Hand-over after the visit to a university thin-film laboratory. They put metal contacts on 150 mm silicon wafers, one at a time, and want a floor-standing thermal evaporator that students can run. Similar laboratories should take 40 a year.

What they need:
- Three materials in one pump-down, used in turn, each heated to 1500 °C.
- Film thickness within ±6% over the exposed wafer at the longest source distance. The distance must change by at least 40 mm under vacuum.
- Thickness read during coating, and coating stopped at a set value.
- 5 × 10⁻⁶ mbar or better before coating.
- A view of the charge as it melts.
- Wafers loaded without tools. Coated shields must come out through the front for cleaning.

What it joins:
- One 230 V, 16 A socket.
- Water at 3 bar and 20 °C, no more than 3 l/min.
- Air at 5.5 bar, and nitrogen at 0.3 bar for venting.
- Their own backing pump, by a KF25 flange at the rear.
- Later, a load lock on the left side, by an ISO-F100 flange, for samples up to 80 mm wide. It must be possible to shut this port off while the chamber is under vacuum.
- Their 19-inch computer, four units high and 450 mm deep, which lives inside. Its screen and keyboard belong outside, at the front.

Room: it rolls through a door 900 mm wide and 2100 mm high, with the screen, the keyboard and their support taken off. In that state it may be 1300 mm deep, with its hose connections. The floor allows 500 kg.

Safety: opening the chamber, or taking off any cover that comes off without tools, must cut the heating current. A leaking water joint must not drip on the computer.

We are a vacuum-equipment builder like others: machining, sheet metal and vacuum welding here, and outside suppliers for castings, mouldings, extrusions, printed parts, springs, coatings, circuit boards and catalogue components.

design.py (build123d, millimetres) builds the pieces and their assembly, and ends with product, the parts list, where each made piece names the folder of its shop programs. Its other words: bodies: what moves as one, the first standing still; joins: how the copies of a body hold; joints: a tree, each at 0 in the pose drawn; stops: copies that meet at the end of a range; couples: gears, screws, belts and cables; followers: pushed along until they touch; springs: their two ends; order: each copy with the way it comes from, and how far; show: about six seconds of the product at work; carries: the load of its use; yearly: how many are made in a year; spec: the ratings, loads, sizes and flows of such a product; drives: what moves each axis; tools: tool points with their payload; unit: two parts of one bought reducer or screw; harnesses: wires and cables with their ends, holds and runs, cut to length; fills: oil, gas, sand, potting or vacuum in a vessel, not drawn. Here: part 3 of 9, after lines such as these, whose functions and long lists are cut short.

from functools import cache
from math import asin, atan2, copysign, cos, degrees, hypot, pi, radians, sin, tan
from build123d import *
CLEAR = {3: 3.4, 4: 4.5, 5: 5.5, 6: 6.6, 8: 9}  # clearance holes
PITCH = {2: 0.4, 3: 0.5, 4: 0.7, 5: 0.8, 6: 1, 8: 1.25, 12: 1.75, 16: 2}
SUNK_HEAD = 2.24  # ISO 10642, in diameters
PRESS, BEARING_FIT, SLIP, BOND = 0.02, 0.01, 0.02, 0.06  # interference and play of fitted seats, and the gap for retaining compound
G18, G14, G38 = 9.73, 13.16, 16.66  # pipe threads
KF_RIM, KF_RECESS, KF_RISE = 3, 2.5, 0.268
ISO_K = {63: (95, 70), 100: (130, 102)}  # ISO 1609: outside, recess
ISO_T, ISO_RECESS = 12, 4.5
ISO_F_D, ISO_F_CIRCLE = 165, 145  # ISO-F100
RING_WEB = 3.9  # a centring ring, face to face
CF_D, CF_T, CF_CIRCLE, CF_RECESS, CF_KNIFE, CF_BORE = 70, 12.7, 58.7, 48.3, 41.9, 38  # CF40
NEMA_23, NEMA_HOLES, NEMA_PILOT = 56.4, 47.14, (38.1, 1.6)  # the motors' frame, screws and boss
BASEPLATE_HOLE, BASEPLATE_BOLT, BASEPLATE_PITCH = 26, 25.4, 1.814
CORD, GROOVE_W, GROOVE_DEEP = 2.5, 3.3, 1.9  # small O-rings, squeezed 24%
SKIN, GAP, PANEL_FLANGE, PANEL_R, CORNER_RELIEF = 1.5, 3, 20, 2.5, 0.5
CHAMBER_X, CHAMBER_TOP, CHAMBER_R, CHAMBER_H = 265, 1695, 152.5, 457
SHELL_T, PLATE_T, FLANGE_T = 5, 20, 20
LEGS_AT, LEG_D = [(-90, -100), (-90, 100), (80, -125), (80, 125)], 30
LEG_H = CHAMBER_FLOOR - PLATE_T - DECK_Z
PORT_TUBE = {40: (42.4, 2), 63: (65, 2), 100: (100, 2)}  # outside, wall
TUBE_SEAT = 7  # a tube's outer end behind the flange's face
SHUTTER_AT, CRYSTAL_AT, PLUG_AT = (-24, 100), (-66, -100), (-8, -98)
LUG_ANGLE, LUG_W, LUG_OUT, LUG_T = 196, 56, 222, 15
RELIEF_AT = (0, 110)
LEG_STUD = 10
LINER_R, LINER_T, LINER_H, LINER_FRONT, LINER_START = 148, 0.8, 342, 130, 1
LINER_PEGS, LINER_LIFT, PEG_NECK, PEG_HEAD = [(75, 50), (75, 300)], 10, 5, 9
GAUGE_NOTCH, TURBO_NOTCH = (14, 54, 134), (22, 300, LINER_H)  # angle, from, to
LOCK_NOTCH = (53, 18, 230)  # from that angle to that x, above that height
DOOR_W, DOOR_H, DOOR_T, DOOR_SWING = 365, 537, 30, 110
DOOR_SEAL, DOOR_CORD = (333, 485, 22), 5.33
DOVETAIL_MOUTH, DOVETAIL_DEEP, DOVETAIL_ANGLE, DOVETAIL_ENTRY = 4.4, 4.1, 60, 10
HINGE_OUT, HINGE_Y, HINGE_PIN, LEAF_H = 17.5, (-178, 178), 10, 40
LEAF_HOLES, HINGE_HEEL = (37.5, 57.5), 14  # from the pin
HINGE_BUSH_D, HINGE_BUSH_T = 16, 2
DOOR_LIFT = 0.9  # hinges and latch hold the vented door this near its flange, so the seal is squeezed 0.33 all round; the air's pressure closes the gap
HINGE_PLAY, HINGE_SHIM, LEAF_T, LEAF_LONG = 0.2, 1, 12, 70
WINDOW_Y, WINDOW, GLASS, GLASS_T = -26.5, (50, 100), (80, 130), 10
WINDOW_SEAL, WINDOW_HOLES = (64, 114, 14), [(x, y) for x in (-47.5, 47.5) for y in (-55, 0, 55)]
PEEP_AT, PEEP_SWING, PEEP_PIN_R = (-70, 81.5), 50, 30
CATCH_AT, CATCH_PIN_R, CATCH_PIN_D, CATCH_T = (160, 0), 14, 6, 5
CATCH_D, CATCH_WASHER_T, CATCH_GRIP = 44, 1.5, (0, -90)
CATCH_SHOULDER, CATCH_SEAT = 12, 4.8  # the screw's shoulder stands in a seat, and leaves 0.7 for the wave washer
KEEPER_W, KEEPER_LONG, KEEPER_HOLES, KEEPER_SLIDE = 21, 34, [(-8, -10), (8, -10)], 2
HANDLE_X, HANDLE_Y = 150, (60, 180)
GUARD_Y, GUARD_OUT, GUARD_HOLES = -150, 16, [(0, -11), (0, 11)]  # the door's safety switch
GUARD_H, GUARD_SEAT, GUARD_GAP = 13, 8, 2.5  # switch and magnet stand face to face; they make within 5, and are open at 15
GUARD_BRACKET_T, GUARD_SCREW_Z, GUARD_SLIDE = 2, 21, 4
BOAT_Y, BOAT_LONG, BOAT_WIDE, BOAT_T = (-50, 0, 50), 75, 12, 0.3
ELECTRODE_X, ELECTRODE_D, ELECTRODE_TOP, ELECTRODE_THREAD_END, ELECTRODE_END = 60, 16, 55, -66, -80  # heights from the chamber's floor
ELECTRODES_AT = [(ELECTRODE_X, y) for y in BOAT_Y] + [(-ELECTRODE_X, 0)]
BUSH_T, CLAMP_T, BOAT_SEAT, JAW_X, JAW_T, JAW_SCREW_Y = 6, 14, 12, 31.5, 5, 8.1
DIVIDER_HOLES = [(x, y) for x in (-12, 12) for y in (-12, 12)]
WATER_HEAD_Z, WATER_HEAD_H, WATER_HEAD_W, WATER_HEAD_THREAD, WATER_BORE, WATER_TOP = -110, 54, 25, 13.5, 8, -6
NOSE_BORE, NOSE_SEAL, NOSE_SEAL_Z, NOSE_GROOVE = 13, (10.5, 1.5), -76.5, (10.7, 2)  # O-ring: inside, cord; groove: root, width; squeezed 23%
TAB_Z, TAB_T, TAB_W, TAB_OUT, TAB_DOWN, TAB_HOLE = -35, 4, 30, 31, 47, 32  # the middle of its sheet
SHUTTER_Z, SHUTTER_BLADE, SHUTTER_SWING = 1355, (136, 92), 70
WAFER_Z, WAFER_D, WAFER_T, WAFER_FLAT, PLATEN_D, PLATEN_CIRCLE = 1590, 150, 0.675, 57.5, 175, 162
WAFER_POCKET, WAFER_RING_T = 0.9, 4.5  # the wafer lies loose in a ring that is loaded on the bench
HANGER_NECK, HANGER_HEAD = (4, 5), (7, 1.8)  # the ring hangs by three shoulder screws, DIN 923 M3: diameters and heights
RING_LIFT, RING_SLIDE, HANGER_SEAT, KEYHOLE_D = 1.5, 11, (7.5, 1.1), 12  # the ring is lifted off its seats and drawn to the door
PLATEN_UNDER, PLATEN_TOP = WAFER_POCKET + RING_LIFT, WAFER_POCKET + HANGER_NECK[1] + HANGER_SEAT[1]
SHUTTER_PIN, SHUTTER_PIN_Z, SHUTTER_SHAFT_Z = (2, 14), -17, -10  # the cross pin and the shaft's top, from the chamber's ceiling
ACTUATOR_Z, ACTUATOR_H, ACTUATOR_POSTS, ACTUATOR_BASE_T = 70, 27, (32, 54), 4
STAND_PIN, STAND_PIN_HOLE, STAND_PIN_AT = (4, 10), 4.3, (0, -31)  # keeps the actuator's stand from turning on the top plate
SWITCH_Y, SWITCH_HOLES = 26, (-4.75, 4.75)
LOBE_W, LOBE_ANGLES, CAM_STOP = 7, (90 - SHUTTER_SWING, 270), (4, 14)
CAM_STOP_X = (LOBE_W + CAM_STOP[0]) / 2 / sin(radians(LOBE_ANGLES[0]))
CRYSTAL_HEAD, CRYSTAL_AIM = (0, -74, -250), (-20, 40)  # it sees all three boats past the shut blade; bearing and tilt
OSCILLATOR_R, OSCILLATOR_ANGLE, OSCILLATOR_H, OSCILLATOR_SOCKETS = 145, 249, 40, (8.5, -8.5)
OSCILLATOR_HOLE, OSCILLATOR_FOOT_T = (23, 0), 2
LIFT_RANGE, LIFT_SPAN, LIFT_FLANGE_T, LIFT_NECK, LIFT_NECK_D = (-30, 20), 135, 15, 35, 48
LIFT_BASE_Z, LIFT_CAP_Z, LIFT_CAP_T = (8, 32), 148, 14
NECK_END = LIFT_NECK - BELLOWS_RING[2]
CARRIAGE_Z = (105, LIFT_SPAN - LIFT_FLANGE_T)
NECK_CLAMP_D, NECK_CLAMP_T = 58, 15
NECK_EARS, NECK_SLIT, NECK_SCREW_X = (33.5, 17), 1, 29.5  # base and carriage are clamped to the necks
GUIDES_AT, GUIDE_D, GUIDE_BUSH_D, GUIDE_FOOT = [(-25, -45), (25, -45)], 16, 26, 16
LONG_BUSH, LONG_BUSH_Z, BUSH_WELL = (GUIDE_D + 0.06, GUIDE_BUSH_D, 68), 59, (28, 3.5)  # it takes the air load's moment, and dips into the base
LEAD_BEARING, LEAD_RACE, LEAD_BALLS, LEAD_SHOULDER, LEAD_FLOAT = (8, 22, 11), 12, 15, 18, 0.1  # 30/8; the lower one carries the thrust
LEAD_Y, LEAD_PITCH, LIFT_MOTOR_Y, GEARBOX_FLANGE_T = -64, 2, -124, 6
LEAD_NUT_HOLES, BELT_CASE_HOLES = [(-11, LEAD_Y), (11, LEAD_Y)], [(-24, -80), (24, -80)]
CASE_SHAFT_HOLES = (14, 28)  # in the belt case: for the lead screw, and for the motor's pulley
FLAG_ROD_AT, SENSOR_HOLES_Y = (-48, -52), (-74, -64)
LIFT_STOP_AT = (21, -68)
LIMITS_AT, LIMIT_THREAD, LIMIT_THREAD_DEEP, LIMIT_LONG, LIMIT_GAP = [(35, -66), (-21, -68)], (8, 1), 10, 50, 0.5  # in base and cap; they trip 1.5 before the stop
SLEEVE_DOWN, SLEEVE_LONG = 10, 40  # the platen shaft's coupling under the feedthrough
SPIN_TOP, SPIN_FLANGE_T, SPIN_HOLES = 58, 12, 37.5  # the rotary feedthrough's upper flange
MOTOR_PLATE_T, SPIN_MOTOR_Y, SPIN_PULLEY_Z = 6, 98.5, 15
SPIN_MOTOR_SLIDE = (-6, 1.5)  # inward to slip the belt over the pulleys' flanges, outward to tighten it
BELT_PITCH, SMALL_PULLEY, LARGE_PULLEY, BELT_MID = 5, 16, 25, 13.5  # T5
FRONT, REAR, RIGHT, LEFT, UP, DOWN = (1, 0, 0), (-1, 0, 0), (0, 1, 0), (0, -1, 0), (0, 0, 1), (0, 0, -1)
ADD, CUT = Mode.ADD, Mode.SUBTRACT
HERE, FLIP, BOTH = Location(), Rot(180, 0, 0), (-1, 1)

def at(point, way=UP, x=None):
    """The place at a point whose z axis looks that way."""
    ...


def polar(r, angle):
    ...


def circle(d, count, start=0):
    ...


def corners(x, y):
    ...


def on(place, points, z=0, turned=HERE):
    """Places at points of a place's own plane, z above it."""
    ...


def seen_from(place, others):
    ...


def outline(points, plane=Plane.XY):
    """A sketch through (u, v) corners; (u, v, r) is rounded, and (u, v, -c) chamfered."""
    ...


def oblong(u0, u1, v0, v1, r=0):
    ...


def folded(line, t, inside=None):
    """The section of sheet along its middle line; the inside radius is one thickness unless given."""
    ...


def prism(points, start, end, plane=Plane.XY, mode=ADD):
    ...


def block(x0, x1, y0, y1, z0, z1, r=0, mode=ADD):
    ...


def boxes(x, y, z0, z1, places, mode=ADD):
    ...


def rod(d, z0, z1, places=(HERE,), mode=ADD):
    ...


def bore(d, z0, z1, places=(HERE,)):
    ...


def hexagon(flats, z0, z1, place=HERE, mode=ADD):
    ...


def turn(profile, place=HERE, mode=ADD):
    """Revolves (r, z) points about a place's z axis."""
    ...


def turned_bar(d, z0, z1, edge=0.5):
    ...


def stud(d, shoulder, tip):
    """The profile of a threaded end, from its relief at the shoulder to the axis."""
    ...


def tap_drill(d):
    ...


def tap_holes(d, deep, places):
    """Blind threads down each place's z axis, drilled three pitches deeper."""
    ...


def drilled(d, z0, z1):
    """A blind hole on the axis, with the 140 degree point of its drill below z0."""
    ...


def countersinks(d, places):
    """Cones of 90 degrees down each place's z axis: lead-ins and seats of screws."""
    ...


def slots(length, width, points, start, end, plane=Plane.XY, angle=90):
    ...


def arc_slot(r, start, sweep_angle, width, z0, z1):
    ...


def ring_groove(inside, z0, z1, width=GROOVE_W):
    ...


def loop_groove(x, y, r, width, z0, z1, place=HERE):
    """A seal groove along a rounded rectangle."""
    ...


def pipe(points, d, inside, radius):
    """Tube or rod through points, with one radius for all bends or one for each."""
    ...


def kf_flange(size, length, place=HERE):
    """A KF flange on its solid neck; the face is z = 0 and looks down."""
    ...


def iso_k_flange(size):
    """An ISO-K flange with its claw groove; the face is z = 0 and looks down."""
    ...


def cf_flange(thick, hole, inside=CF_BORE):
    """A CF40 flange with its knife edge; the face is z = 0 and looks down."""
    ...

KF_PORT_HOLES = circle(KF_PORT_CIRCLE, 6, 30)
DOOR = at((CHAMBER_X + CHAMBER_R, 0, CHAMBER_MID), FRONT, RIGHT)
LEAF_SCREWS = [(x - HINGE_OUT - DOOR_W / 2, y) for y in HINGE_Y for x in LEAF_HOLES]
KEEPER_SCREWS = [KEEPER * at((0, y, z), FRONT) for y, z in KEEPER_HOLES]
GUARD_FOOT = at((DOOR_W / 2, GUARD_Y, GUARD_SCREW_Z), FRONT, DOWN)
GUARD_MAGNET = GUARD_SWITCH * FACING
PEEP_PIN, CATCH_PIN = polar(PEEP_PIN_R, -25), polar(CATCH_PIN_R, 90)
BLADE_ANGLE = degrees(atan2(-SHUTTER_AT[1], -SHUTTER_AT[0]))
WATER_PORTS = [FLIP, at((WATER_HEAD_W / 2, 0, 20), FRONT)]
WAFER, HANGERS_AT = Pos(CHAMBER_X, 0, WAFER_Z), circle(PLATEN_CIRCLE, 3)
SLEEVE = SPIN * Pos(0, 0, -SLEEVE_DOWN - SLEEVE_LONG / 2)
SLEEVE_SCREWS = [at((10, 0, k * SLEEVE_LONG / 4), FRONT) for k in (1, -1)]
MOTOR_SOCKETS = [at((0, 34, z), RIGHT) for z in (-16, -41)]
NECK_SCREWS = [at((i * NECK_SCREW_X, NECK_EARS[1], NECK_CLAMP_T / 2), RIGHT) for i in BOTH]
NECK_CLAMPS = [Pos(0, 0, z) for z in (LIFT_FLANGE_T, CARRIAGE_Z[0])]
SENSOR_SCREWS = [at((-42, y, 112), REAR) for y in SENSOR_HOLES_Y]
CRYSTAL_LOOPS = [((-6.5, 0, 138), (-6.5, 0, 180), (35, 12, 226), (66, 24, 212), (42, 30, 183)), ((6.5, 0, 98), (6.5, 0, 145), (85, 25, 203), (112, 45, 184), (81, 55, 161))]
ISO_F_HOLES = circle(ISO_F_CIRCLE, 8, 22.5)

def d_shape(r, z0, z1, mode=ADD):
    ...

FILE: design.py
@cache
def make_bottom_plate():
    with BuildPart() as plate:
        d_shape(CHAMBER_R + SHELL_T, -PLATE_T, 0)
        bore(BASEPLATE_HOLE, -PLATE_T, 0, ELECTRODES_AT + [RELIEF_AT])
        bore(BASEPLATE_HOLE + 2 * GROOVE_W, -GROOVE_DEEP, 0, ELECTRODES_AT)  # seats of the bushes' seals
        tap_holes(8, LEG_STUD + 2, on(HERE, LEGS_AT, -PLATE_T, FLIP))
        tap_holes(4, 9, DIVIDER_HOLES)
    return plate.part


@cache
def make_door_flange():
    with BuildPart() as flange:
        block(-DOOR_W / 2, DOOR_W / 2, -DOOR_H / 2, DOOR_H / 2, -FLANGE_T, 0, 10)
        block(-CHAMBER_R, CHAMBER_R, -CHAMBER_H / 2, CHAMBER_H / 2, -FLANGE_T, 0, 10, CUT)
        tap_holes(6, 15, seen_from(DOOR, KEEPER_SCREWS))
    return flange.part


@cache
def make_lug():
    with BuildPart() as lug:
        block(CHAMBER_R - 10, LUG_OUT, -LUG_W / 2, LUG_W / 2, -LUG_T, 0)
        bore(2 * (CHAMBER_R + SHELL_T), -LUG_T, 0)
        bore(8, -LUG_T, 0, [(LUG_OUT - 15, j * 17) for j in BOTH])  # for lifting eyes
    return lug.part


@cache
def make_port_tube(size, length):
    outside, wall = PORT_TUBE[size]
    with BuildPart() as tube:
        rod(outside, TUBE_SEAT, length)
        bore(outside - 2 * wall, TUBE_SEAT, length)
    return tube.part


def tube_seat(size, thick):
    outside, wall = PORT_TUBE[size]
    bore(outside + 0.1, TUBE_SEAT, thick)
    if size in ISO_K:
        bore(outside - 2 * wall, 0, thick)


@cache
def make_iso_k_flange(size):
    with BuildPart() as flange:
        iso_k_flange(size)
        tube_seat(size, ISO_T)
    return flange.part


def iso_f_flange(thick, hole, edge=0.5):
    turned_bar(ISO_F_D, 0, thick, edge)
    bore(ISO_K[100][1], 0, ISO_RECESS)
    bore(hole, 0, thick, ISO_F_HOLES)


@cache
def make_lock_flange():
    with BuildPart() as flange:
        iso_f_flange(ISO_T, CLEAR[8])
        tube_seat(100, ISO_T)
    return flange.part


@cache
def make_top_flange():
    with BuildPart() as flange:
        cf_flange(CF_T, 6.7)
        tube_seat(40, CF_T)
    return flange.part


@cache
def make_chamber_leg():
    with BuildPart() as leg:
        turn([(0, 0), (LEG_D / 2, 0, -1), (LEG_D / 2, LEG_H, -1)] + stud(8, LEG_H, LEG_H + LEG_STUD))
        tap_holes(8, 18, [FLIP])
    return leg.part


def liner_notch(start, end, z0, z1):
    prism([(0, 0)] + [polar(2 * LINER_R, 180 + angle) for angle in (start, end)], z0, z1, mode=CUT)


@cache
def make_liner(j):
    """It catches the coat on the left (-1) or right (1) wall, stands on the floor and hooks over two pegs."""
    wall = (LINER_R - 2, LINER_R + 2, Plane.XZ)
    with BuildPart() as liner:
        d_shape(LINER_R, 0, LINER_H)
        d_shape(LINER_R - LINER_T, 0, LINER_H, CUT)
        block(-CHAMBER_R, LINER_FRONT, -CHAMBER_R, 0, 0, LINER_H, mode=Mode.INTERSECT)
        for notch in ((LINER_START, 0, LINER_H), GAUGE_NOTCH, TURBO_NOTCH):
            liner_notch(-1, *notch)
        slots(LINER_LIFT + PEG_NECK + 2, PEG_NECK + 0.4, [(x, z - LINER_LIFT / 2) for x, z in LINER_PEGS], *wall)
        bore(PEG_HEAD + 2, *wall[:2], [at((x, 0, z - LINER_LIFT), LEFT) for x, z in LINER_PEGS])
        if j < 0:
            liner_notch(LOCK_NOTCH[0], 90, LOCK_NOTCH[2], LINER_H)
            prism(oblong(0, LOCK_NOTCH[1], LOCK_NOTCH[2], LINER_H), *wall, CUT)
        else:
            mirror(about=Plane.XZ, mode=Mode.REPLACE)
    return liner.part


@cache
def make_liner_peg():
    neck = CHAMBER_R - LINER_R - 0.2
    with BuildPart() as peg:
        turn([(0, 0), (5, 0), (5, neck), (PEG_NECK / 2, neck), (PEG_NECK / 2, neck + 1.1), (PEG_HEAD / 2, neck + 1.1), (PEG_HEAD / 2, neck + 2.6, -0.8), (0, neck + 2.6)])
    return peg.part


# ---- Chamber door


@cache
def make_chamber_door():
    window, x, y = Pos(0, WINDOW_Y), DOOR_SEAL[0] / 2, DOOR_SEAL[1] / 2
    mouth = DOVETAIL_MOUTH / 2
    root = mouth + DOVETAIL_DEEP / tan(radians(DOVETAIL_ANGLE))
    with BuildPart() as door:
        block(-DOOR_W / 2, DOOR_W / 2, -DOOR_H / 2, DOOR_H / 2, 0, DOOR_T, 10)
        dovetail = outline([(x - mouth, 0), (x + mouth, 0), (x + root, DOVETAIL_DEEP), (x - root, DOVETAIL_DEEP)], Plane.XZ)
        sweep(dovetail, path=outline(oblong(-x, x, -y, y, DOOR_SEAL[2])).wire(), mode=CUT)
        bore(DOVETAIL_ENTRY, 0, DOVETAIL_DEEP, [(0, -y)])  # lets the cutter in, and vents the groove
        block(-WINDOW[0] / 2, WINDOW[0] / 2, WINDOW_Y - WINDOW[1] / 2, WINDOW_Y + WINDOW[1] / 2, 0, DOOR_T, 10, CUT)
        loop_groove(*WINDOW_SEAL, GROOVE_W, DOOR_T - GROOVE_DEEP, DOOR_T, window)
        bore(BASEPLATE_HOLE, 0, DOOR_T, [PEEP_AT])
        tap_holes(5, 13, on(window, WINDOW_HOLES, DOOR_T))
        tap_holes(6, 16, on(HERE, LEAF_SCREWS + [(HANDLE_X, y) for y in HANDLE_Y], DOOR_T))
        tap_holes(6, 19, [(*CATCH_AT, DOOR_T)])
        bore(8, DOOR_T - CATCH_SEAT, DOOR_T, [CATCH_AT])
        tap_holes(4, 11, on(GUARD_FOOT, GUARD_HOLES))
        bore(4, 0, 8.5, [Pos(*PEEP_AT) * Pos(*PEEP_PIN)])
        bore(CATCH_PIN_D - PRESS, DOOR_T - 12, DOOR_T, [Pos(*CATCH_AT) * Pos(*CATCH_PIN)])
    return door.part


@cache
def make_guard_block(spigot=0):
    """A safety switch, whose lead leaves by a spigot behind, or its magnet."""
    with BuildPart() as guard:
        block(-13, 13, -18, 18, 0, GUARD_H, 3)
        if spigot:
            rod(10, -spigot, 0)
        bore(CLEAR[4], 0, GUARD_H, GUARD_HOLES)
        bore(8, GUARD_SEAT, GUARD_H, GUARD_HOLES)
    return guard.part

@cache
def make_magnet_bracket():
    """It stands on the door's edge, z = 0, and holds the magnet in line with the switch; slots set the gap and the offset."""
    t = GUARD_BRACKET_T
    face = seen_from(DOOR * GUARD_FOOT, [GUARD_MAGNET])[0].position.X
    with BuildPart() as bracket:
        prism(folded([(GUARD_SCREW_Z - DOOR_T, t / 2), (face - t / 2, t / 2), (face - t / 2, GUARD_OUT + 13)], t), -18, 18, Plane.XZ)
        slots(CLEAR[4] + GUARD_SLIDE, CLEAR[4], GUARD_HOLES, 0, t, angle=0)
        slots(CLEAR[4] + GUARD_SLIDE, CLEAR[4], [(y, GUARD_OUT) for _, y in GUARD_HOLES], face - t, face, Plane.YZ)
    return bracket.part


@cache
def make_hinge_block():
    """About its pin. The leaf's heel meets the web between the ears when the door is open."""
    back, half = 1 - DOOR_T / 2 - FLANGE_T, LEAF_H / 2
    with BuildPart() as hinge:
        prism([(back, HINGE_OUT), (back, -22), (-HINGE_HEEL, -22), (12, -8, 9), (12, 9, 9), (-16, HINGE_OUT)], -half - 10, half + 10)
        block(-HINGE_HEEL, 12, -22, HINGE_OUT, -half, half + 0.3, mode=CUT)
        bore(HINGE_PIN - PRESS, -LEAF_H, LEAF_H)
    return hinge.part


@cache
def make_hinge_leaf():
    face, lean = DOOR_T / 2 + HINGE_SHIM, radians(DOOR_SWING - 90)
    back = face + LEAF_T
    heel = [((HINGE_HEEL - 12 * cos(lean)) / sin(lean), -12), (back, (back * sin(lean) - HINGE_HEEL) / cos(lean))]
    with BuildPart() as leaf:
        prism([(-12, -12, 11), *heel, (back, LEAF_LONG, 3), (face, LEAF_LONG), (face, 12, 5.5), (-12, 12, 11)], HINGE_BUSH_T - LEAF_H / 2, LEAF_H / 2)
        bore(HINGE_BUSH_D, -LEAF_H / 2, LEAF_H / 2)
        bore(CLEAR[6], 0, LEAF_T, [at((face, y, 0), FRONT) for y in LEAF_HOLES])
    return leaf.part


@cache
def make_hinge_shim():
    """Picked on assembly, from 0.3 to 1.7 in tenths."""
    with BuildPart() as shim:
        block(HINGE_OUT + 1, LEAF_LONG, HINGE_BUSH_T - LEAF_H / 2, LEAF_H / 2, 0, HINGE_SHIM, 1)
        bore(CLEAR[6], 0, HINGE_SHIM, [(x, 0) for x in LEAF_HOLES])
    return shim.part


@cache
def make_hinge_bush():
    r, wide, travel = (HINGE_BUSH_D + 2 * PRESS) / 2, HINGE_PIN + HINGE_PLAY, DOOR_LIFT - HINGE_PLAY / 2
    with BuildPart() as bush:
        turn([(0, 0), (10, 0), (10, HINGE_BUSH_T), (r, HINGE_BUSH_T), (r, LEAF_H - 0.5, -0.5), (0, LEAF_H - 0.5)])
        slots(wide + travel, wide, [(-travel / 2, 0)], 0, LEAF_H, angle=0)  # square to the door, which floats on its seal
    return bush.part


@cache
def make_keeper():
    """It is set in its slots until the latched door stands at its lift."""
    lip, half = DOOR_LIFT + DOOR_T + CATCH_WASHER_T + CATCH_T, KEEPER_LONG / 2
    with BuildPart() as keeper:
        prism([(0, -19), (KEEPER_W, -19), (KEEPER_W, lip + 8), (3, lip + 8), (3, lip), (14, lip), (14, DOOR_T - 2), (3, DOOR_T - 2), (3, -1), (0, -1)], -half, half, Plane.XZ)
        prism([(-half, lip), (2, lip), (-half, lip + 2)], 3, 14, Plane.YZ, CUT)  # the ramp draws the door onto its seal
        slots(CLEAR[6] + KEEPER_SLIDE, CLEAR[6], KEEPER_HOLES, 0, KEEPER_W, Plane.YZ)
    return keeper.part


@cache
def make_door_latch():
    with BuildPart() as latch:
        rod(CATCH_D, 0, CATCH_T)
        block(0, 35, -9, 9, 0, CATCH_T, 5)  # tongue
        block(-9, 9, CATCH_GRIP[1] - 10, 0, 0, CATCH_T, 8)  # handle
        bore(8.2, 0, CATCH_T)
        bore(5, 0, CATCH_T, [CATCH_GRIP])
        arc_slot(CATCH_PIN_R, 90.4, 89.2, CATCH_PIN_D + 0.2, 0, CATCH_T)
    return latch.part


@cache
def make_latch_washer():
    """As wide as the latch, which it keeps from tipping under the tongue's load."""
    with BuildPart() as washer:
        rod(CATCH_D, 0, CATCH_WASHER_T)
        bore(8.4, 0, CATCH_WASHER_T)
        bore(CATCH_PIN_D + 0.4, 0, CATCH_WASHER_T, [CATCH_PIN])
    return washer.part


@cache
def make_shoulder_screw():
    top = CATCH_SHOULDER + 5.5
    with BuildPart() as screw:
        rod(6, -11, 0)
        rod(8 - SLIP, 0, CATCH_SHOULDER)
        rod(13, CATCH_SHOULDER, top)
        hexagon(4, top - 3, top, mode=CUT)
    return screw.part


@cache
def make_latch_grip():
    with BuildPart() as grip:
        turn([(0, -CATCH_T), (2.5, -CATCH_T), (2.5, 0), (7, 0), (10, 36, 6), (0, 36)])
    return grip.part


@cache
def make_door_handle():
    low, high = HANDLE_Y
    with BuildPart() as handle:
        prism([(low - 10, 0), (low + 16, 0), (low + 16, 28, 8), (high - 16, 28, 8), (high - 16, 0), (high + 10, 0), (high + 10, 8), (high - 6, 8),
               (high - 6, 40, 14), (low + 6, 40, 14), (low + 6, 8), (low - 10, 8)], -10, 10, Plane.YZ)
        bore(CLEAR[6], 0, 8, [(0, low), (0, high)])
    return handle.part


@cache
def make_window_glass():
    with BuildPart() as glass:
        block(-GLASS[0] / 2, GLASS[0] / 2, -GLASS[1] / 2, GLASS[1] / 2, 0, GLASS_T, 10)
    return glass.part


@cache
def make_window_pad():
    with BuildPart() as pad:
        block(-GLASS[0] / 2, GLASS[0] / 2, -GLASS[1] / 2, GLASS[1] / 2, 0, 1, 10)
        block(-WINDOW[0] / 2 - 2, WINDOW[0] / 2 + 2, -WINDOW[1] / 2 - 2, WINDOW[1] / 2 + 2, 0, 1, 10, CUT)
    return pad.part


@cache
def make_window_frame():
    x, y = GLASS[0] / 2, GLASS[1] / 2
    with BuildPart() as frame:
        block(-x - 15, x + 15, -y - 12, y + 12, 0, GLASS_T + 5, 12)
        block(-x - 0.5, x + 0.5, -y - 0.5, y + 0.5, 0, GLASS_T + 0.85, 10, CUT)
        block(-WINDOW[0] / 2, WINDOW[0] / 2, -WINDOW[1] / 2, WINDOW[1] / 2, 0, GLASS_T + 5, 10, CUT)
        bore(CLEAR[5], 0, GLASS_T + 5, WINDOW_HOLES)
    return frame.part


@cache
def make_window_blade():
    x, y = -PEEP_AT[0], WINDOW_Y - PEEP_AT[1]
    dx, dy = WINDOW[0] / 2 + 7, WINDOW[1] / 2 + 7
    with BuildPart() as blade:
        prism([(-14, 14, 10), (-6, -40), (x - dx, y - dy, 5), (x + dx, y - dy, 5), (x + dx, y + dy, 5), (40, 6)], 0, 1)
        bore(6.2, 0, 1)
        arc_slot(PEEP_PIN_R, -25.2, 0.4 - PEEP_SWING, 4.2, 0, 1)
    return blade.part


@cache
def make_window_knob():
    with BuildPart() as knob:
        turn([(3, 0), (9, 0), (9, 22), (18, 28), (18, 52, 10), (0, 52), (0, 14), (3, 14)])
        bore(4, 0, 9, [at((0, 0, 7), FRONT)])
    return knob.part


# ---- Sources


@cache
def make_electrode():
    r, nose, (root, wide) = ELECTRODE_D / 2, NOSE_BORE / 2 - 0.05, NOSE_GROOVE
    with BuildPart() as electrode:
        turn([(0, ELECTRODE_END), (nose, ELECTRODE_END, -0.5), (nose, ELECTRODE_THREAD_END - 1.5), (r, ELECTRODE_THREAD_END), (r, BUSH_T), (18, BUSH_T, -0.5), (18, BUSH_T + 8, -1),
              (11, BUSH_T + 8, 2), (11, ELECTRODE_TOP, -0.5), (0, ELECTRODE_TOP)])
        ring_groove(root, NOSE_SEAL_Z - wide / 2, NOSE_SEAL_Z + wide / 2)
        bore(WATER_BORE, ELECTRODE_END, WATER_TOP)
        tap_holes(8, 14, [(0, 0, ELECTRODE_TOP)])
        bore(2, 0, 11, [at((0, 0, ELECTRODE_TOP - 16), FRONT)])  # vent
    return electrode.part


@cache
def make_electrode_bush():
    r = BASEPLATE_HOLE / 2 - 0.1
    with BuildPart() as bush:
        turn([(0, 1 - PLATE_T), (r, 1 - PLATE_T, -1), (r, 0), (21, 0, -0.5), (21, BUSH_T, -0.5), (0, BUSH_T)])
        bore(ELECTRODE_D + 0.2, -PLATE_T, BUSH_T)
        bore(ELECTRODE_D + 2 * GROOVE_W, BUSH_T - GROOVE_DEEP, BUSH_T)  # seat of the electrode's seal
    return bush.part


def jaw_holes(ys):
    return [(JAW_X - ELECTRODE_X, y + j * JAW_SCREW_Y) for y in ys for j in BOTH]


@cache
def make_boat_clamp(ys):
    """The block on an electrode that carries one end of the boats at ys."""
    with BuildPart() as clamp:
        block(JAW_X - ELECTRODE_X - 6, 13, ys[0] - 15, ys[-1] + 15, 0, CLAMP_T, 2)
        block(-ELECTRODE_X, BOAT_LONG / 2 + 0.1 - ELECTRODE_X, ys[0] - 15, ys[-1] + 15, BOAT_SEAT, CLAMP_T, mode=CUT)
        bore(CLEAR[8], 0, CLAMP_T)
        bore(4, 0, CLAMP_T, jaw_holes(ys))
    return clamp.part


@cache
def make_boat_jaw():
    with BuildPart() as jaw:
        block(-6, 6, -15, 15, 0, JAW_T, 2)
        bore(CLEAR[4], 0, JAW_T, [(0, j * JAW_SCREW_Y) for j in BOTH])
    return jaw.part


@cache
def make_boat():
    with BuildPart() as boat:
        boxes(BOAT_LONG, BOAT_WIDE, 0, BOAT_T, [HERE])
        block(-12, 12, -4.5, 4.5, -3, 0, 4)
        block(BOAT_T - 12, 12 - BOAT_T, BOAT_T - 4.5, 4.5 - BOAT_T, BOAT_T - 3, BOAT_T, 4 - BOAT_T, CUT)
    return boat.part


@cache
def make_divider():
    with BuildPart() as divider:
        prism(folded([(2, 0.5), (BOAT_Y[2] / 2, 0.5), (BOAT_Y[2] / 2, 90)], 1), -21, 21, Plane.YZ)
        bore(CLEAR[4], 0, 1, DIVIDER_HOLES)
    return divider.part


@cache
def make_water_head():
    """Water rises through the dip tube and leaves at the side. The bore seals on the electrode's nose at any turn of the head, and a nut locks it."""
    thread_end, nose_end = WATER_HEAD_H - WATER_HEAD_THREAD, ELECTRODE_END - WATER_HEAD_Z
    with BuildPart() as head:
        boxes(WATER_HEAD_W, WATER_HEAD_W, 0, WATER_HEAD_H, [HERE])
        bore(ELECTRODE_D, thread_end, WATER_HEAD_H)
        drilled(tap_drill(ELECTRODE_D), thread_end - 1.5 * PITCH[ELECTRODE_D], WATER_HEAD_H)
        bore(NOSE_BORE, nose_end - 2, WATER_HEAD_H)
        drilled(NOSE_BORE - 0.5, nose_end - 3, WATER_HEAD_H)
        bore(WATER_BORE, 16, WATER_HEAD_H)
        bore(5.1, 0, 16)
        bore(G18, -6.5, 0, WATER_PORTS)
        bore(tap_drill(G18), -8, 0, WATER_PORTS[:1])
        bore(tap_drill(G18), -WATER_HEAD_W / 2, 0, WATER_PORTS[1:])
    return head.part


@cache
def make_cable_tab():
    with BuildPart() as tab:
        prism(folded([(TAB_W / 2, 0), (-TAB_OUT, 0), (-TAB_OUT, -TAB_DOWN)], TAB_T), -TAB_W / 2, TAB_W / 2, Plane.XZ)
        bore(ELECTRODE_D + 0.5, -TAB_T, TAB_T)
        bore(CLEAR[8], -TAB_T, TAB_T, [at((-TAB_OUT, 0, -TAB_HOLE), REAR)])
    return tab.part


# ---- Feedthroughs in the top plate; z = 0 is the wall's inner face


def baseplate_bolt(length):
    rod(38, -8, 0)
    ring_groove(28, -GROOVE_DEEP, 0)
    rod(BASEPLATE_BOLT, 0, length)


@cache
def make_feedthrough_housing():
    with BuildPart() as housing:
        baseplate_bolt(48)
        bore(6.06, -8, 48)
        bore(12.1, 9.95, 40.05)  # bearings and seal
    return housing.part


@cache
def make_feedthrough_shaft():
    with BuildPart() as shaft:
        rod(6, -24, 66)
        rod(12, 10, 40)
        block(2.5, 3, -3, 3, -24, -11, mode=CUT)
    return shaft.part


@cache
def make_shutter_spindle():
    with BuildPart() as spindle:
        rod(6, -24, 66)
        rod(12, 10, 40)
        block(2.5, 3, -3, 3, 54, 66, mode=CUT)  # flat for the coupling
        bore(SHUTTER_PIN[0], -3, 3, [at((0, 0, SHUTTER_PIN_Z), FRONT)])
    return spindle.part


@cache
def make_port_plug():
    with BuildPart() as plug:
        baseplate_bolt(PLATE_T + 11)
        rod(6, PLATE_T + 11, PLATE_T + 22)
    return plug.part


@cache
def make_relief_valve():
    with BuildPart() as valve:
        baseplate_bolt(PLATE_T + 14)
        turned_bar(22, PLATE_T + 12, PLATE_T + 42, 1)
        bore(10, -8, PLATE_T)
        bore(5, 6, 11, [Rot(0, 0, 90 * k) * at((0, 0, PLATE_T + 32), FRONT) for k in range(4)])
    return valve.part


@cache
def make_crystal_sensor():
    """The feedthrough with its socket, two water tubes and the head that looks down at the boats."""
    _, head_y, head_z = CRYSTAL_HEAD
    head = Pos(*CRYSTAL_HEAD) * Rot(0, 0, CRYSTAL_AIM[0]) * Rot(0, CRYSTAL_AIM[1], 0)
    with BuildPart() as sensor:
        baseplate_bolt(PLATE_T + 24)
        rod(10, PLATE_T + 24, PLATE_T + 44, [(0, 7)])  # BNC socket
        for (x, _, top), *_ in CRYSTAL_LOOPS:
            pipe([(x, 0, PLATE_T + top), (x, 0, -30), (x, head_y, -90), (x, head_y, head_z - 2)], 4.8, 0, 25)
            hexagon(9.5, PLATE_T + top - 4, PLATE_T + top + 6, Pos(x, 0))
            bore(3, PLATE_T + top, PLATE_T + top + 6, [(x, 0)])
        rod(28, -10, 6, [head])
        bore(8, -10, -8, [head])
    return sensor.part


@cache
def make_oscillator():
    sockets = [(x, 0) for x in OSCILLATOR_SOCKETS]
    with BuildPart() as oscillator:
        block(-17, 17, -10, 10, 0, OSCILLATOR_H, 3)
        block(10, OSCILLATOR_HOLE[0] + 5, -5, 5, 0, OSCILLATOR_FOOT_T, 3)  # foot
        bore(CLEAR[5], 0, OSCILLATOR_FOOT_T, [OSCILLATOR_HOLE])
        rod(9.6, OSCILLATOR_H, OSCILLATOR_H + 12, sockets)  # BNC
    return oscillator.part


@cache
def make_loop_union():
    with BuildPart() as union:
        hexagon(9.5, -6, 4)
        hexagon(14, 4, 14)
        rod(13, 14, 28)
        bore(3, -6, 0)
        bore(2, 0, 28)
    return union.part


@cache
def make_port_clamp():
    """Half of a KF40 bulkhead clamp."""
    rim = RING_WEB + KF_RIM
    with BuildPart() as clamp:
        turn([(28, 1), (38, 1), (38, 12), (23, 12), (23, rim + 4.5 * KF_RISE), (28, rim - 0.5 * KF_RISE)])
        block(-40, 40, -40, 0.7, 0, 12, mode=CUT)
        bore(5.3, 0, 12, KF_PORT_HOLES[:3])
    return clamp.part


@cache
def make_kf_blank():
    with BuildPart() as blank:
        kf_flange(40, 6)
    return blank.part


@cache
def make_wide_range_gauge():
    with BuildPart() as gauge:
        kf_flange(40, 30)
        turn([(0, 30), (24, 30), (24, 112, 3), (11, 112), (11, 138, 5), (0, 138)])
        bore(24, 0, 40)
    return gauge.part


# ---- Shutter


@cache
def make_shutter_shaft():
    top, tip = CHAMBER_TOP - PLATE_T + SHUTTER_SHAFT_Z - SHUTTER_Z, (6 - SLIP) / 2
    with BuildPart() as shaft:
        turn([(0, 0), (tip, 0, -0.5), (tip, 13), (7, 13, -0.5), (7, top, -0.5), (0, top)])
        block(2.5, 3, -3, 3, 3, 11, mode=CUT)
        bore(6 + SLIP, top - 17, top)
        bore(SHUTTER_PIN[0], -7, 7, [at((0, 0, top - SHUTTER_SHAFT_Z + SHUTTER_PIN_Z), FRONT)])
        bore(2, 0, 7, [at((0, 0, top - 15.5), FRONT)])  # vent
    return shaft.part


@cache
def make_blade_hub():
    with BuildPart() as hub:
        turn([(3, 0), (8, 0), (8, 12, -0.5), (3, 12, -0.5)])
        bore(4, 0, 8, [at((0, 0, 6), FRONT)])
    return hub.part


@cache
def make_shutter_blade():
    """The blade lies along the row of boats, and shades the whole wafer from each of them at any height of the lift."""
    reach = hypot(*SHUTTER_AT)
    with BuildPart() as blade:
        block(-12, reach, -12, 12, 0, 1, 11)
        with BuildSketch(), Locations((reach, 0)):
            SlotOverall(*SHUTTER_BLADE, rotation=90 - BLADE_ANGLE)
        extrude(amount=1)
        bore(6.2, 0, 1)
    return blade.part


@cache
def make_actuator_base():
    with BuildPart() as base:
        block(-26, 26, -38, 38, 0, ACTUATOR_BASE_T, -8)
        bore(BASEPLATE_HOLE, 0, ACTUATOR_BASE_T)
        bore(CLEAR[4], 0, ACTUATOR_BASE_T, corners(*ACTUATOR_POSTS))
        bore(STAND_PIN_HOLE, 0, ACTUATOR_BASE_T, [STAND_PIN_AT])
        countersinks(4 * SUNK_HEAD + 0.2, on(HERE, corners(*ACTUATOR_POSTS), 0, FLIP))
    return base.part


@cache
def make_actuator_post():
    with BuildPart() as post:
        turned_bar(10, ACTUATOR_BASE_T, ACTUATOR_Z)
        tap_holes(4, 12, [Pos(0, 0, ACTUATOR_Z), Pos(0, 0, ACTUATOR_BASE_T) * FLIP])
    return post.part


@cache
def make_actuator_body():
    mid = ACTUATOR_H / 2
    with BuildPart() as body:
        prism(oblong(-36, 36, 0, ACTUATOR_H, 6), -22, 22, Plane.YZ)
        rod(10, -42, 42, [at((-10, 0, mid), RIGHT)])  # stroke adjusters
        rod(9, ACTUATOR_H, ACTUATOR_H + 5, corners(*ACTUATOR_POSTS))
        rod(11, 22, 24, [at((0, y, mid), REAR) for y in (-8, 27)])
        hexagon(5, 20, 24, at((0, 27, mid), REAR), CUT)
        hexagon(13, 36, 39, at((-10, 0, mid), RIGHT))  # lock nut
        for y in (-26, 10):  # air elbows with throttles
            rod(10, 22, 37, [at((0, y, mid), REAR)])
            rod(6, 37, 43, [at((0, y, mid), REAR)])
            rod(9, -6, mid, [(-31.5, y)])
            rod(10.5, -6, -4, [(-31.5, y)])  # release ring
        bore(CLEAR[4], 0, ACTUATOR_H + 5, corners(*ACTUATOR_POSTS))
        bore(6.06, 0, ACTUATOR_H)
        bore(14.1, 5.95, 21.05)
    return body.part


@cache
def make_actuator_shaft():
    with BuildPart() as shaft:
        rod(6, -20, ACTUATOR_H + 27)
        rod(14, 6, 21)  # pinion
        boxes(1, 6, 0, 12, [(3, 0, z) for z in (-20, ACTUATOR_H + 15)], CUT)  # flats for the coupling and the cam
    return shaft.part


@cache
def make_switch_plate():
    with BuildPart() as plate:
        block(-22, 22, -40, 40, 0, 3, 3)
        bore(10, 0, 3)
        bore(CLEAR[4], 0, 3, corners(*ACTUATOR_POSTS))
        bore(2, 0, 3, [(x, j * SWITCH_Y) for x in SWITCH_HOLES for j in BOTH])
        bore(CAM_STOP[0], 0, 3, [(CAM_STOP_X, 0)])
    return plate.part


@cache
def make_shutter_switch():
    with BuildPart() as switch:
        block(-11, 11, -8, 13, 0, 12)
        bore(2.2, 0, 12, [(x, 0) for x in SWITCH_HOLES])
    return switch.part


@cache
def make_shutter_cam():
    """At each end of the swing one lobe meets the stop pin, and the other faces a switch."""
    with BuildPart() as cam:
        with BuildSketch() as lobes:
            with Locations(*[Rot(0, 0, angle) * Pos(10, 0) for angle in LOBE_ANGLES]):
                Rectangle(20, LOBE_W)
            Circle(17, mode=Mode.INTERSECT)
            Circle(10)
            fillet(lobes.vertices().filter_by(lambda corner: abs(Vector(corner).length - 10) < 0.01 and abs(corner.Y) > 0.01), 3.5)
        extrude(amount=10)
        rod(20, 0, 18)
        bore(6 + SLIP, 0, 18)
        bore(4, 0, 10, [at((0, 0, 14), FRONT)])
    return cam.part


# ---- Lift


@cache
def make_lift_flange():
    with BuildPart() as flange:
        cf_flange(LIFT_FLANGE_T, 6)
        turn([(CF_BORE / 2, LIFT_FLANGE_T), (LIFT_NECK_D / 2, LIFT_FLANGE_T), (LIFT_NECK_D / 2, NECK_END, -0.5), (CF_BORE / 2, NECK_END)])
    return flange.part


def lift_arm(side, z0, z1, clamp):
    """An arm with half the seat of a lift flange's neck; its corners are given from the rear round to the front."""
    prism([(-NECK_EARS[0], -NECK_SLIT / 2), (-42, -30, 6), *side, (42, -30, 6), (NECK_EARS[0], -NECK_SLIT / 2)], z0, z1)
    bore(LIFT_NECK_D, z0, z1)
    tap_holes(4, 10, [clamp * screw * Pos(0, 0, -NECK_EARS[1] - NECK_SLIT / 2) for screw in NECK_SCREWS])


@cache
def make_neck_clamp():
    ear_x, ear_y = NECK_EARS
    with BuildPart() as clamp:
        with BuildSketch() as half:
            Circle(NECK_CLAMP_D / 2)
            RectangleRounded(2 * ear_x, 2 * ear_y, 0.5)
            fillet(half.vertices().filter_by(lambda corner: abs(Vector(corner).length - NECK_CLAMP_D / 2) < 0.01), 3.5)
            Circle(LIFT_NECK_D / 2, mode=CUT)
            with Locations((0, NECK_SLIT / 2 - ear_x)):
                Rectangle(3 * ear_x, 2 * ear_x, mode=CUT)
        extrude(amount=NECK_CLAMP_T)
        bore(CLEAR[4], -ear_y, 0, NECK_SCREWS)
    return clamp.part


@cache
def make_lift_base():
    low, top = LIFT_BASE_Z
    with BuildPart() as base:
        lift_arm([(-54, -40, 6), (-54, -87, 4), (42, -87, 4)], low, top, NECK_CLAMPS[0])
        block(-60, 60, -38, 30, low, LIFT_FLANGE_T, mode=CUT)
        bore(GUIDE_D - PRESS, GUIDE_FOOT, top, GUIDES_AT)
        bore(BUSH_WELL[0], top - BUSH_WELL[1], top, GUIDES_AT[1:])
        bore(CLEAR[5], low, GUIDE_FOOT, GUIDES_AT)  # screws take the pull of the lift's stops
        countersinks(5 * SUNK_HEAD + 0.2, on(HERE, GUIDES_AT, low, FLIP))
        bore(LEAD_SHOULDER, low, top, [(0, LEAD_Y)])
        bore(LEAD_BEARING[1] - BEARING_FIT, top - LEAD_BEARING[2], top, [(0, LEAD_Y)])
        bore(4 - PRESS, top - 12, top, [FLAG_ROD_AT])
        slots(8.5, CLEAR[5], BELT_CASE_HOLES, low, top)  # to tighten the belt
        bore(LIMIT_THREAD[0], top - LIMIT_THREAD_DEEP, top, LIMITS_AT[:1])
        bore(LIMIT_THREAD[0] - LIMIT_THREAD[1], low, top, LIMITS_AT[:1])  # the switch's lead leaves below
    return base.part


@cache
def make_lift_carriage():
    with BuildPart() as carriage:
        lift_arm([(-42, -83, 4), (42, -83, 4)], *CARRIAGE_Z, NECK_CLAMPS[1])
        bore(GUIDE_BUSH_D + BOND, *CARRIAGE_Z, GUIDES_AT)
        bore(14.5, *CARRIAGE_Z, [(0, LEAD_Y)])
        bore(3, *CARRIAGE_Z, LEAD_NUT_HOLES)
        tap_holes(3, 8, SENSOR_SCREWS)
        bore(CLEAR[6], *CARRIAGE_Z, [LIFT_STOP_AT])
    return carriage.part


@cache
def make_guide_post():
    with BuildPart() as post:
        turned_bar(GUIDE_D, GUIDE_FOOT, LIFT_CAP_Z, 1)
        tap_holes(6, 12, [(0, 0, LIFT_CAP_Z)])
        tap_holes(5, 10, [Pos(0, 0, GUIDE_FOOT) * FLIP])
    return post.part


@cache
def make_lift_cap():
    with BuildPart() as cap:
        block(-37, 37, -78, -36.5, 0, LIFT_CAP_T, 2)
        bore(CLEAR[6], 0, LIFT_CAP_T, GUIDES_AT)
        bore(LEAD_BEARING[1] + SLIP, 0, LEAD_BEARING[2] + LEAD_FLOAT, [(0, LEAD_Y)])
        bore(LEAD_SHOULDER, 0, LIFT_CAP_T, [(0, LEAD_Y)])
        bore(LIMIT_THREAD[0], 0, LIFT_CAP_T, LIMITS_AT[1:])
    return cap.part


@cache
def make_lift_stop():
    """Its foot meets the base at the bottom of the travel, its tip the cap at the top."""
    foot = LIFT_BASE_Z[1] - LIFT_RANGE[0]
    with BuildPart() as stop:
        turn([(0, foot), (5, foot, -0.5), (5, CARRIAGE_Z[0])] + stud(6, CARRIAGE_Z[0], LIFT_CAP_Z - LIFT_RANGE[1]))
    return stop.part


@cache
def make_pinch_guard():
    with BuildPart() as guard:
        prism(folded([(-36, 34), (-36, SKIN / 2), (36, SKIN / 2), (36, 34)], SKIN), 37, 78, Plane.XZ)
        bore(CLEAR[6], 0, SKIN, GUIDES_AT)
        bore(CLEAR[LIMIT_THREAD[0]], 0, SKIN, LIMITS_AT[1:])
    return guard.part


@cache
def make_lead_screw():
    with BuildPart() as screw:
        rod(LEAD_BEARING[0], -18, LIFT_CAP_Z + LEAD_BEARING[2])
        rod(10, LIFT_BASE_Z[1], LIFT_CAP_Z)
        block(3, 4, -4, 4, -18, 3, mode=CUT)  # flat for the pulley
    return screw.part


def inner_race(play=0, mode=ADD):
    """The inner ring of a lead screw's bearing; its two rows of balls are ribs"""
    wide = LEAD_BEARING[2]
    rod(LEAD_RACE + 2 * play, 0, wide, mode=mode)
    rod(LEAD_BALLS + 2 * play, -1.5 - play, 1.5 + play, [(0, 0, wide / 2 + 2.5 * k) for k in BOTH], mode)


@cache
def make_lead_bearing_inner():
    with BuildPart() as ring:
        inner_race()
        bore(LEAD_BEARING[0], 0, LEAD_BEARING[2])
    return ring.part


@cache
def make_lead_bearing_outer():
    with BuildPart() as ring:
        rod(LEAD_BEARING[1], 0, LEAD_BEARING[2])
        inner_race(0.03, CUT)
    return ring.part


@cache
def make_lead_nut():
    with BuildPart() as nut:
        rod(14, 0, 15)
        rod(29, -4, 0)
        bore(10.1, -4, 15)
        bore(CLEAR[3], -4, 0, [(x, 0) for x, _ in LEAD_NUT_HOLES])
    return nut.part


@cache
def make_belt_case():
    """Its own screws and the motor's go in from above, and the motor lifts out with its pulley."""
    with BuildPart() as case:
        prism([(-30, LIFT_MOTOR_Y - 30, 6), (30, LIFT_MOTOR_Y - 30, 6), (30, -42, 18), (-30, -42, 18)], -28, 0)  # its round end lets a spanner swing at the flange
        block(-18, 18, LIFT_MOTOR_Y - 21, -45, -28, -5, 15, CUT)
        for d, y in zip(CASE_SHAFT_HOLES, (LEAD_Y, LIFT_MOTOR_Y)):
            bore(d, -5, 0, [(0, y)])
        bore(NEMA_PILOT[0] + 0.1, -2, 0, [(0, LIFT_MOTOR_Y)])
        tap_holes(4, 12, on(Pos(0, LIFT_MOTOR_Y), corners(NEMA_HOLES, NEMA_HOLES)))
        tap_holes(5, 13, BELT_CASE_HOLES)
        bore(5, 18, 30, [at((0, y, -9), FRONT) for y in (LEAD_Y, LIFT_MOTOR_Y)])  # for the pulleys' key
    return case.part


@cache
def make_lift_motor():
    half = NEMA_23 / 2
    with BuildPart() as motor:
        block(-half, half, -half, half, 0, GEARBOX_FLANGE_T, 5)
        rod(50, GEARBOX_FLANGE_T, 57)  # gearbox
        block(-half, half, -half, half, 57, 120, 5)
        block(-25, 25, -25, 25, 120, 158, 2)  # drive and encoder
        rod(NEMA_PILOT[0], -NEMA_PILOT[1], 0)
        bore(8.06, -NEMA_PILOT[1], 30)
        bore(16.1, 9.95, 30.05)
        bore(CLEAR[4], 0, GEARBOX_FLANGE_T, corners(NEMA_HOLES, NEMA_HOLES))
    return motor.part


@cache
def make_motor_shaft(length):
    with BuildPart() as shaft:
        rod(8, -10, length)
        rod(16, -30, -10)
        block(3, 4, -4, 4, 5, length, mode=CUT)  # flat for the pulley
    return shaft.part


@cache
def make_pulley(teeth, inside, flanges=True):
    r = teeth * BELT_PITCH / (2 * pi) - 0.42
    with BuildPart() as pulley:
        rod(2 * r, 6, 21)
        boxes(3.8, 2.6, 6, 21, [Rot(0, 0, 360 * k / teeth) * Pos(r, 0) for k in range(teeth)], CUT)
        if flanges:
            rod(2 * r + 4, 0, 1.5, [(0, 0, 6), (0, 0, 19.5)])
        rod(inside + 12, 0, 6)
        bore(inside, 0, 21)
        bore(4, 0, inside / 2 + 6, [at((0, 0, 3), FRONT)])
    return pulley.part


@cache
def make_belt(first, second, span):
    """Round a pulley of first teeth at the origin and one of second teeth at y = span; the teeth in mesh aren't drawn."""
    r0, r1 = [teeth * BELT_PITCH / (2 * pi) - 0.42 for teeth in (first, second)]
    lean = degrees(asin((r0 - r1) / span))
    with BuildPart() as belt:
        for back, mode in ((1, ADD), (0, CUT)):
            (x0, y0), (x1, y1) = polar(r0 + back, lean), polar(r1 + back, lean)
            with BuildSketch():
                with BuildLine():
                    ThreePointArc((-x0, y0), (0, -r0 - back), (x0, y0))
                    Line((x0, y0), (x1, span + y1))
                    ThreePointArc((x1, span + y1), (0, span + r1 + back), (-x1, span + y1))
                    Line((-x1, span + y1), (-x0, y0))
                make_face()
            extrude(amount=5, both=True, mode=mode)
        boxes(1.4, 2.2, -5, 5, [Rot(0, 0, i * lean) * Pos(i * (r0 - 0.5), y) for i in BOTH for y in range(10, int(span) - 8, BELT_PITCH)])
    return belt.part


@cache
def make_lift_sensor():
    with BuildPart() as sensor:
        block(-44, -42, -80, -58, 66, 118)
        block(-53, -44, -77, -58, 70, 100)  # its face passes the collar at 1, and the rod at 4
        bore(CLEAR[3], 0, 2, SENSOR_SCREWS)
    return sensor.part


@cache
def make_limit_switch():
    with BuildPart() as switch:
        turned_bar(LIMIT_THREAD[0], -LIMIT_LONG, 0)
    return switch.part


# ---- Platen and its drive


@cache
def make_spin_housing():
    with BuildPart() as housing:
        cf_flange(CF_T, 6.7, 10.06)
        rod(42, CF_T, SPIN_TOP - SPIN_FLANGE_T)
        rod(64, SPIN_TOP - SPIN_FLANGE_T, SPIN_TOP)
        bore(10.06, 0, SPIN_TOP)
        bore(20.1, 14.95, 50.05)  # bearings and seal
        bore(CLEAR[4], SPIN_TOP - SPIN_FLANGE_T, SPIN_TOP, corners(SPIN_HOLES, SPIN_HOLES))
        bore(4, 17, 21, [Rot(0, 0, 145) * at((0, 0, CF_T + 4), FRONT)])  # leak-test hole
    return housing.part


@cache
def make_spin_shaft():
    with BuildPart() as shaft:
        rod(10, -30, SPIN_TOP + SPIN_PULLEY_Z + 23)
        rod(20, 15, 50)
        block(4, 5, -5, 5, -26, -14, mode=CUT)
        block(4, 5, -5, 5, SPIN_TOP + SPIN_PULLEY_Z - 1, SPIN_TOP + SPIN_PULLEY_Z + 23, mode=CUT)  # flat for the pulley
    return shaft.part


@cache
def make_motor_plate():
    middle, travel = SPIN_MOTOR_Y + sum(SPIN_MOTOR_SLIDE) / 2, SPIN_MOTOR_SLIDE[1] - SPIN_MOTOR_SLIDE[0]
    with BuildPart() as plate:
        block(-37, 37, -33, SPIN_MOTOR_Y + 36, 0, MOTOR_PLATE_T, 2)
        bore(14, 0, MOTOR_PLATE_T)
        slots(NEMA_PILOT[0] + 0.4 + travel, NEMA_PILOT[0] + 0.4, [(0, middle)], 0, MOTOR_PLATE_T)
        bore(4, 0, MOTOR_PLATE_T, corners(SPIN_HOLES, SPIN_HOLES))
        slots(CLEAR[4] + travel, CLEAR[4], [(x, middle + y) for x, y in corners(NEMA_HOLES, NEMA_HOLES)], 0, MOTOR_PLATE_T)
    return plate.part

@cache
def make_spin_motor():
    half, cover_screws = NEMA_23 / 2, [(i * 23, 9) for i in BOTH]
    with BuildPart() as motor:
        block(-half, half, -half, half, -30, 0, 4)
        boxes(3, 2.5, -30, -4, [(i * half, y) for i in BOTH for y in range(-18, 19, 6)], CUT)  # ribs
        bore(12, -30, -10, corners(NEMA_HOLES + 3, NEMA_HOLES + 3))  # the screws' ends stand in reliefs
        block(-half, half, -32, 34, -52, -30, 2)  # drive
        block(-26, 26, -28, 30, -58, -52, 6)  # cover
        bore(9, -58, -53, cover_screws)
        rod(5, -56, -53, cover_screws)
        block(-15, 15, 28, 34, -30, -4)
        rod(14, 0, 8, MOTOR_SOCKETS)
        rod(NEMA_PILOT[0], 0, NEMA_PILOT[1])
        bore(8.06, -30, NEMA_PILOT[1])
        bore(16.1, -30.05, -9.95)
        bore(4, -10, 0, corners(NEMA_HOLES, NEMA_HOLES))
    return motor.part


@cache
def make_motor_plug():
    with BuildPart() as plug:
        turn([(7, 0), (10.5, 0), (10.5, 12), (9, 12), (9, 30), (10.5, 30), (10.5, 36), (10, 36), (9, 58), (6, 62), (0, 62), (0, 8), (7, 8)])
        bore(3, 0, 12, circle(22.5, 12))  # flutes of the coupling ring
        bore(3, 30, 52, circle(21, 6))
    return plug.part


@cache
def make_shaft_sleeve():
    with BuildPart() as sleeve:
        turned_bar(22, -SLEEVE_LONG / 2, SLEEVE_LONG / 2, 1)
        bore(10 + SLIP, 0, SLEEVE_LONG / 2)
        bore(12 + SLIP, -SLEEVE_LONG / 2, 0)
        bore(5, -10, 1, SLEEVE_SCREWS)
        bore(2, 0, 11, [at((0, 0, -1.5), FRONT)])  # vent
    return sleeve.part


@cache
def make_platen_shaft():
    top = SLEEVE.position.Z - WAFER_Z
    with BuildPart() as shaft:
        turned_bar(12, 7, top, 1)
        boxes(2, 12, -5, 5, [(6, 0, z) for z in (17, top - SLEEVE_LONG / 4)], CUT)  # flats for the set screws
    return shaft.part


@cache
def make_platen():
    """Two keyholes and a notch in the rim take the ring's hangers, whose heads drop into seats."""
    with BuildPart() as platen:
        turn([(0, PLATEN_UNDER), (PLATEN_D / 2, PLATEN_UNDER), (PLATEN_D / 2, PLATEN_TOP, -0.5), (14, PLATEN_TOP, 2), (14, 26, -1), (0, 26)])
        bore(12 + SLIP, 7, 26)
        bore(2, PLATEN_UNDER, 7)  # vent
        bore(5, 0, 14, [at((0, 0, 17), FRONT)])
        bore(HANGER_SEAT[0], PLATEN_TOP - HANGER_SEAT[1], PLATEN_TOP, HANGERS_AT)
        slots(RING_SLIDE + HANGER_NECK[0] + 0.6, HANGER_NECK[0] + 0.6, [(x + RING_SLIDE / 2, y) for x, y in HANGERS_AT], PLATEN_UNDER, PLATEN_TOP, angle=0)
        bore(KEYHOLE_D, PLATEN_UNDER, PLATEN_TOP, [(x + RING_SLIDE, y) for x, y in HANGERS_AT])
    return platen.part


@cache
def make_wafer_ring():
    pocket, under = WAFER_D / 2 + 0.4, WAFER_POCKET - WAFER_RING_T  # for a 150 wafer
    with BuildPart() as ring:
        turn([(pocket, WAFER_POCKET), (pocket, 0), (pocket - 3, 0), (pocket - 3, under + 3), (pocket, under), (PLATEN_D / 2, under), (PLATEN_D / 2, WAFER_POCKET)])
        bore(3, under, WAFER_POCKET, HANGERS_AT)
    return ring.part


@cache
def make_hanger():
    """A shoulder screw that stays in the wafer ring."""
    top = HANGER_NECK[1] + HANGER_HEAD[1]
    with BuildPart() as screw:
        rod(3, -WAFER_RING_T, 0)
        rod(HANGER_NECK[0], 0, HANGER_NECK[1])
        turned_bar(HANGER_HEAD[0], HANGER_NECK[1], top, 0.3)
        boxes(0.8, HANGER_HEAD[0], top - 0.9, top, [HERE], CUT)
    return screw.part


@cache
def make_wafer():  # SEMI M1
    r = WAFER_D / 2
    with BuildPart() as wafer:
        rod(WAFER_D, 0, WAFER_T)
        block(r * cos(asin(WAFER_FLAT / WAFER_D)), r, -r, r, 0, WAFER_T, mode=CUT)
    return wafer.part
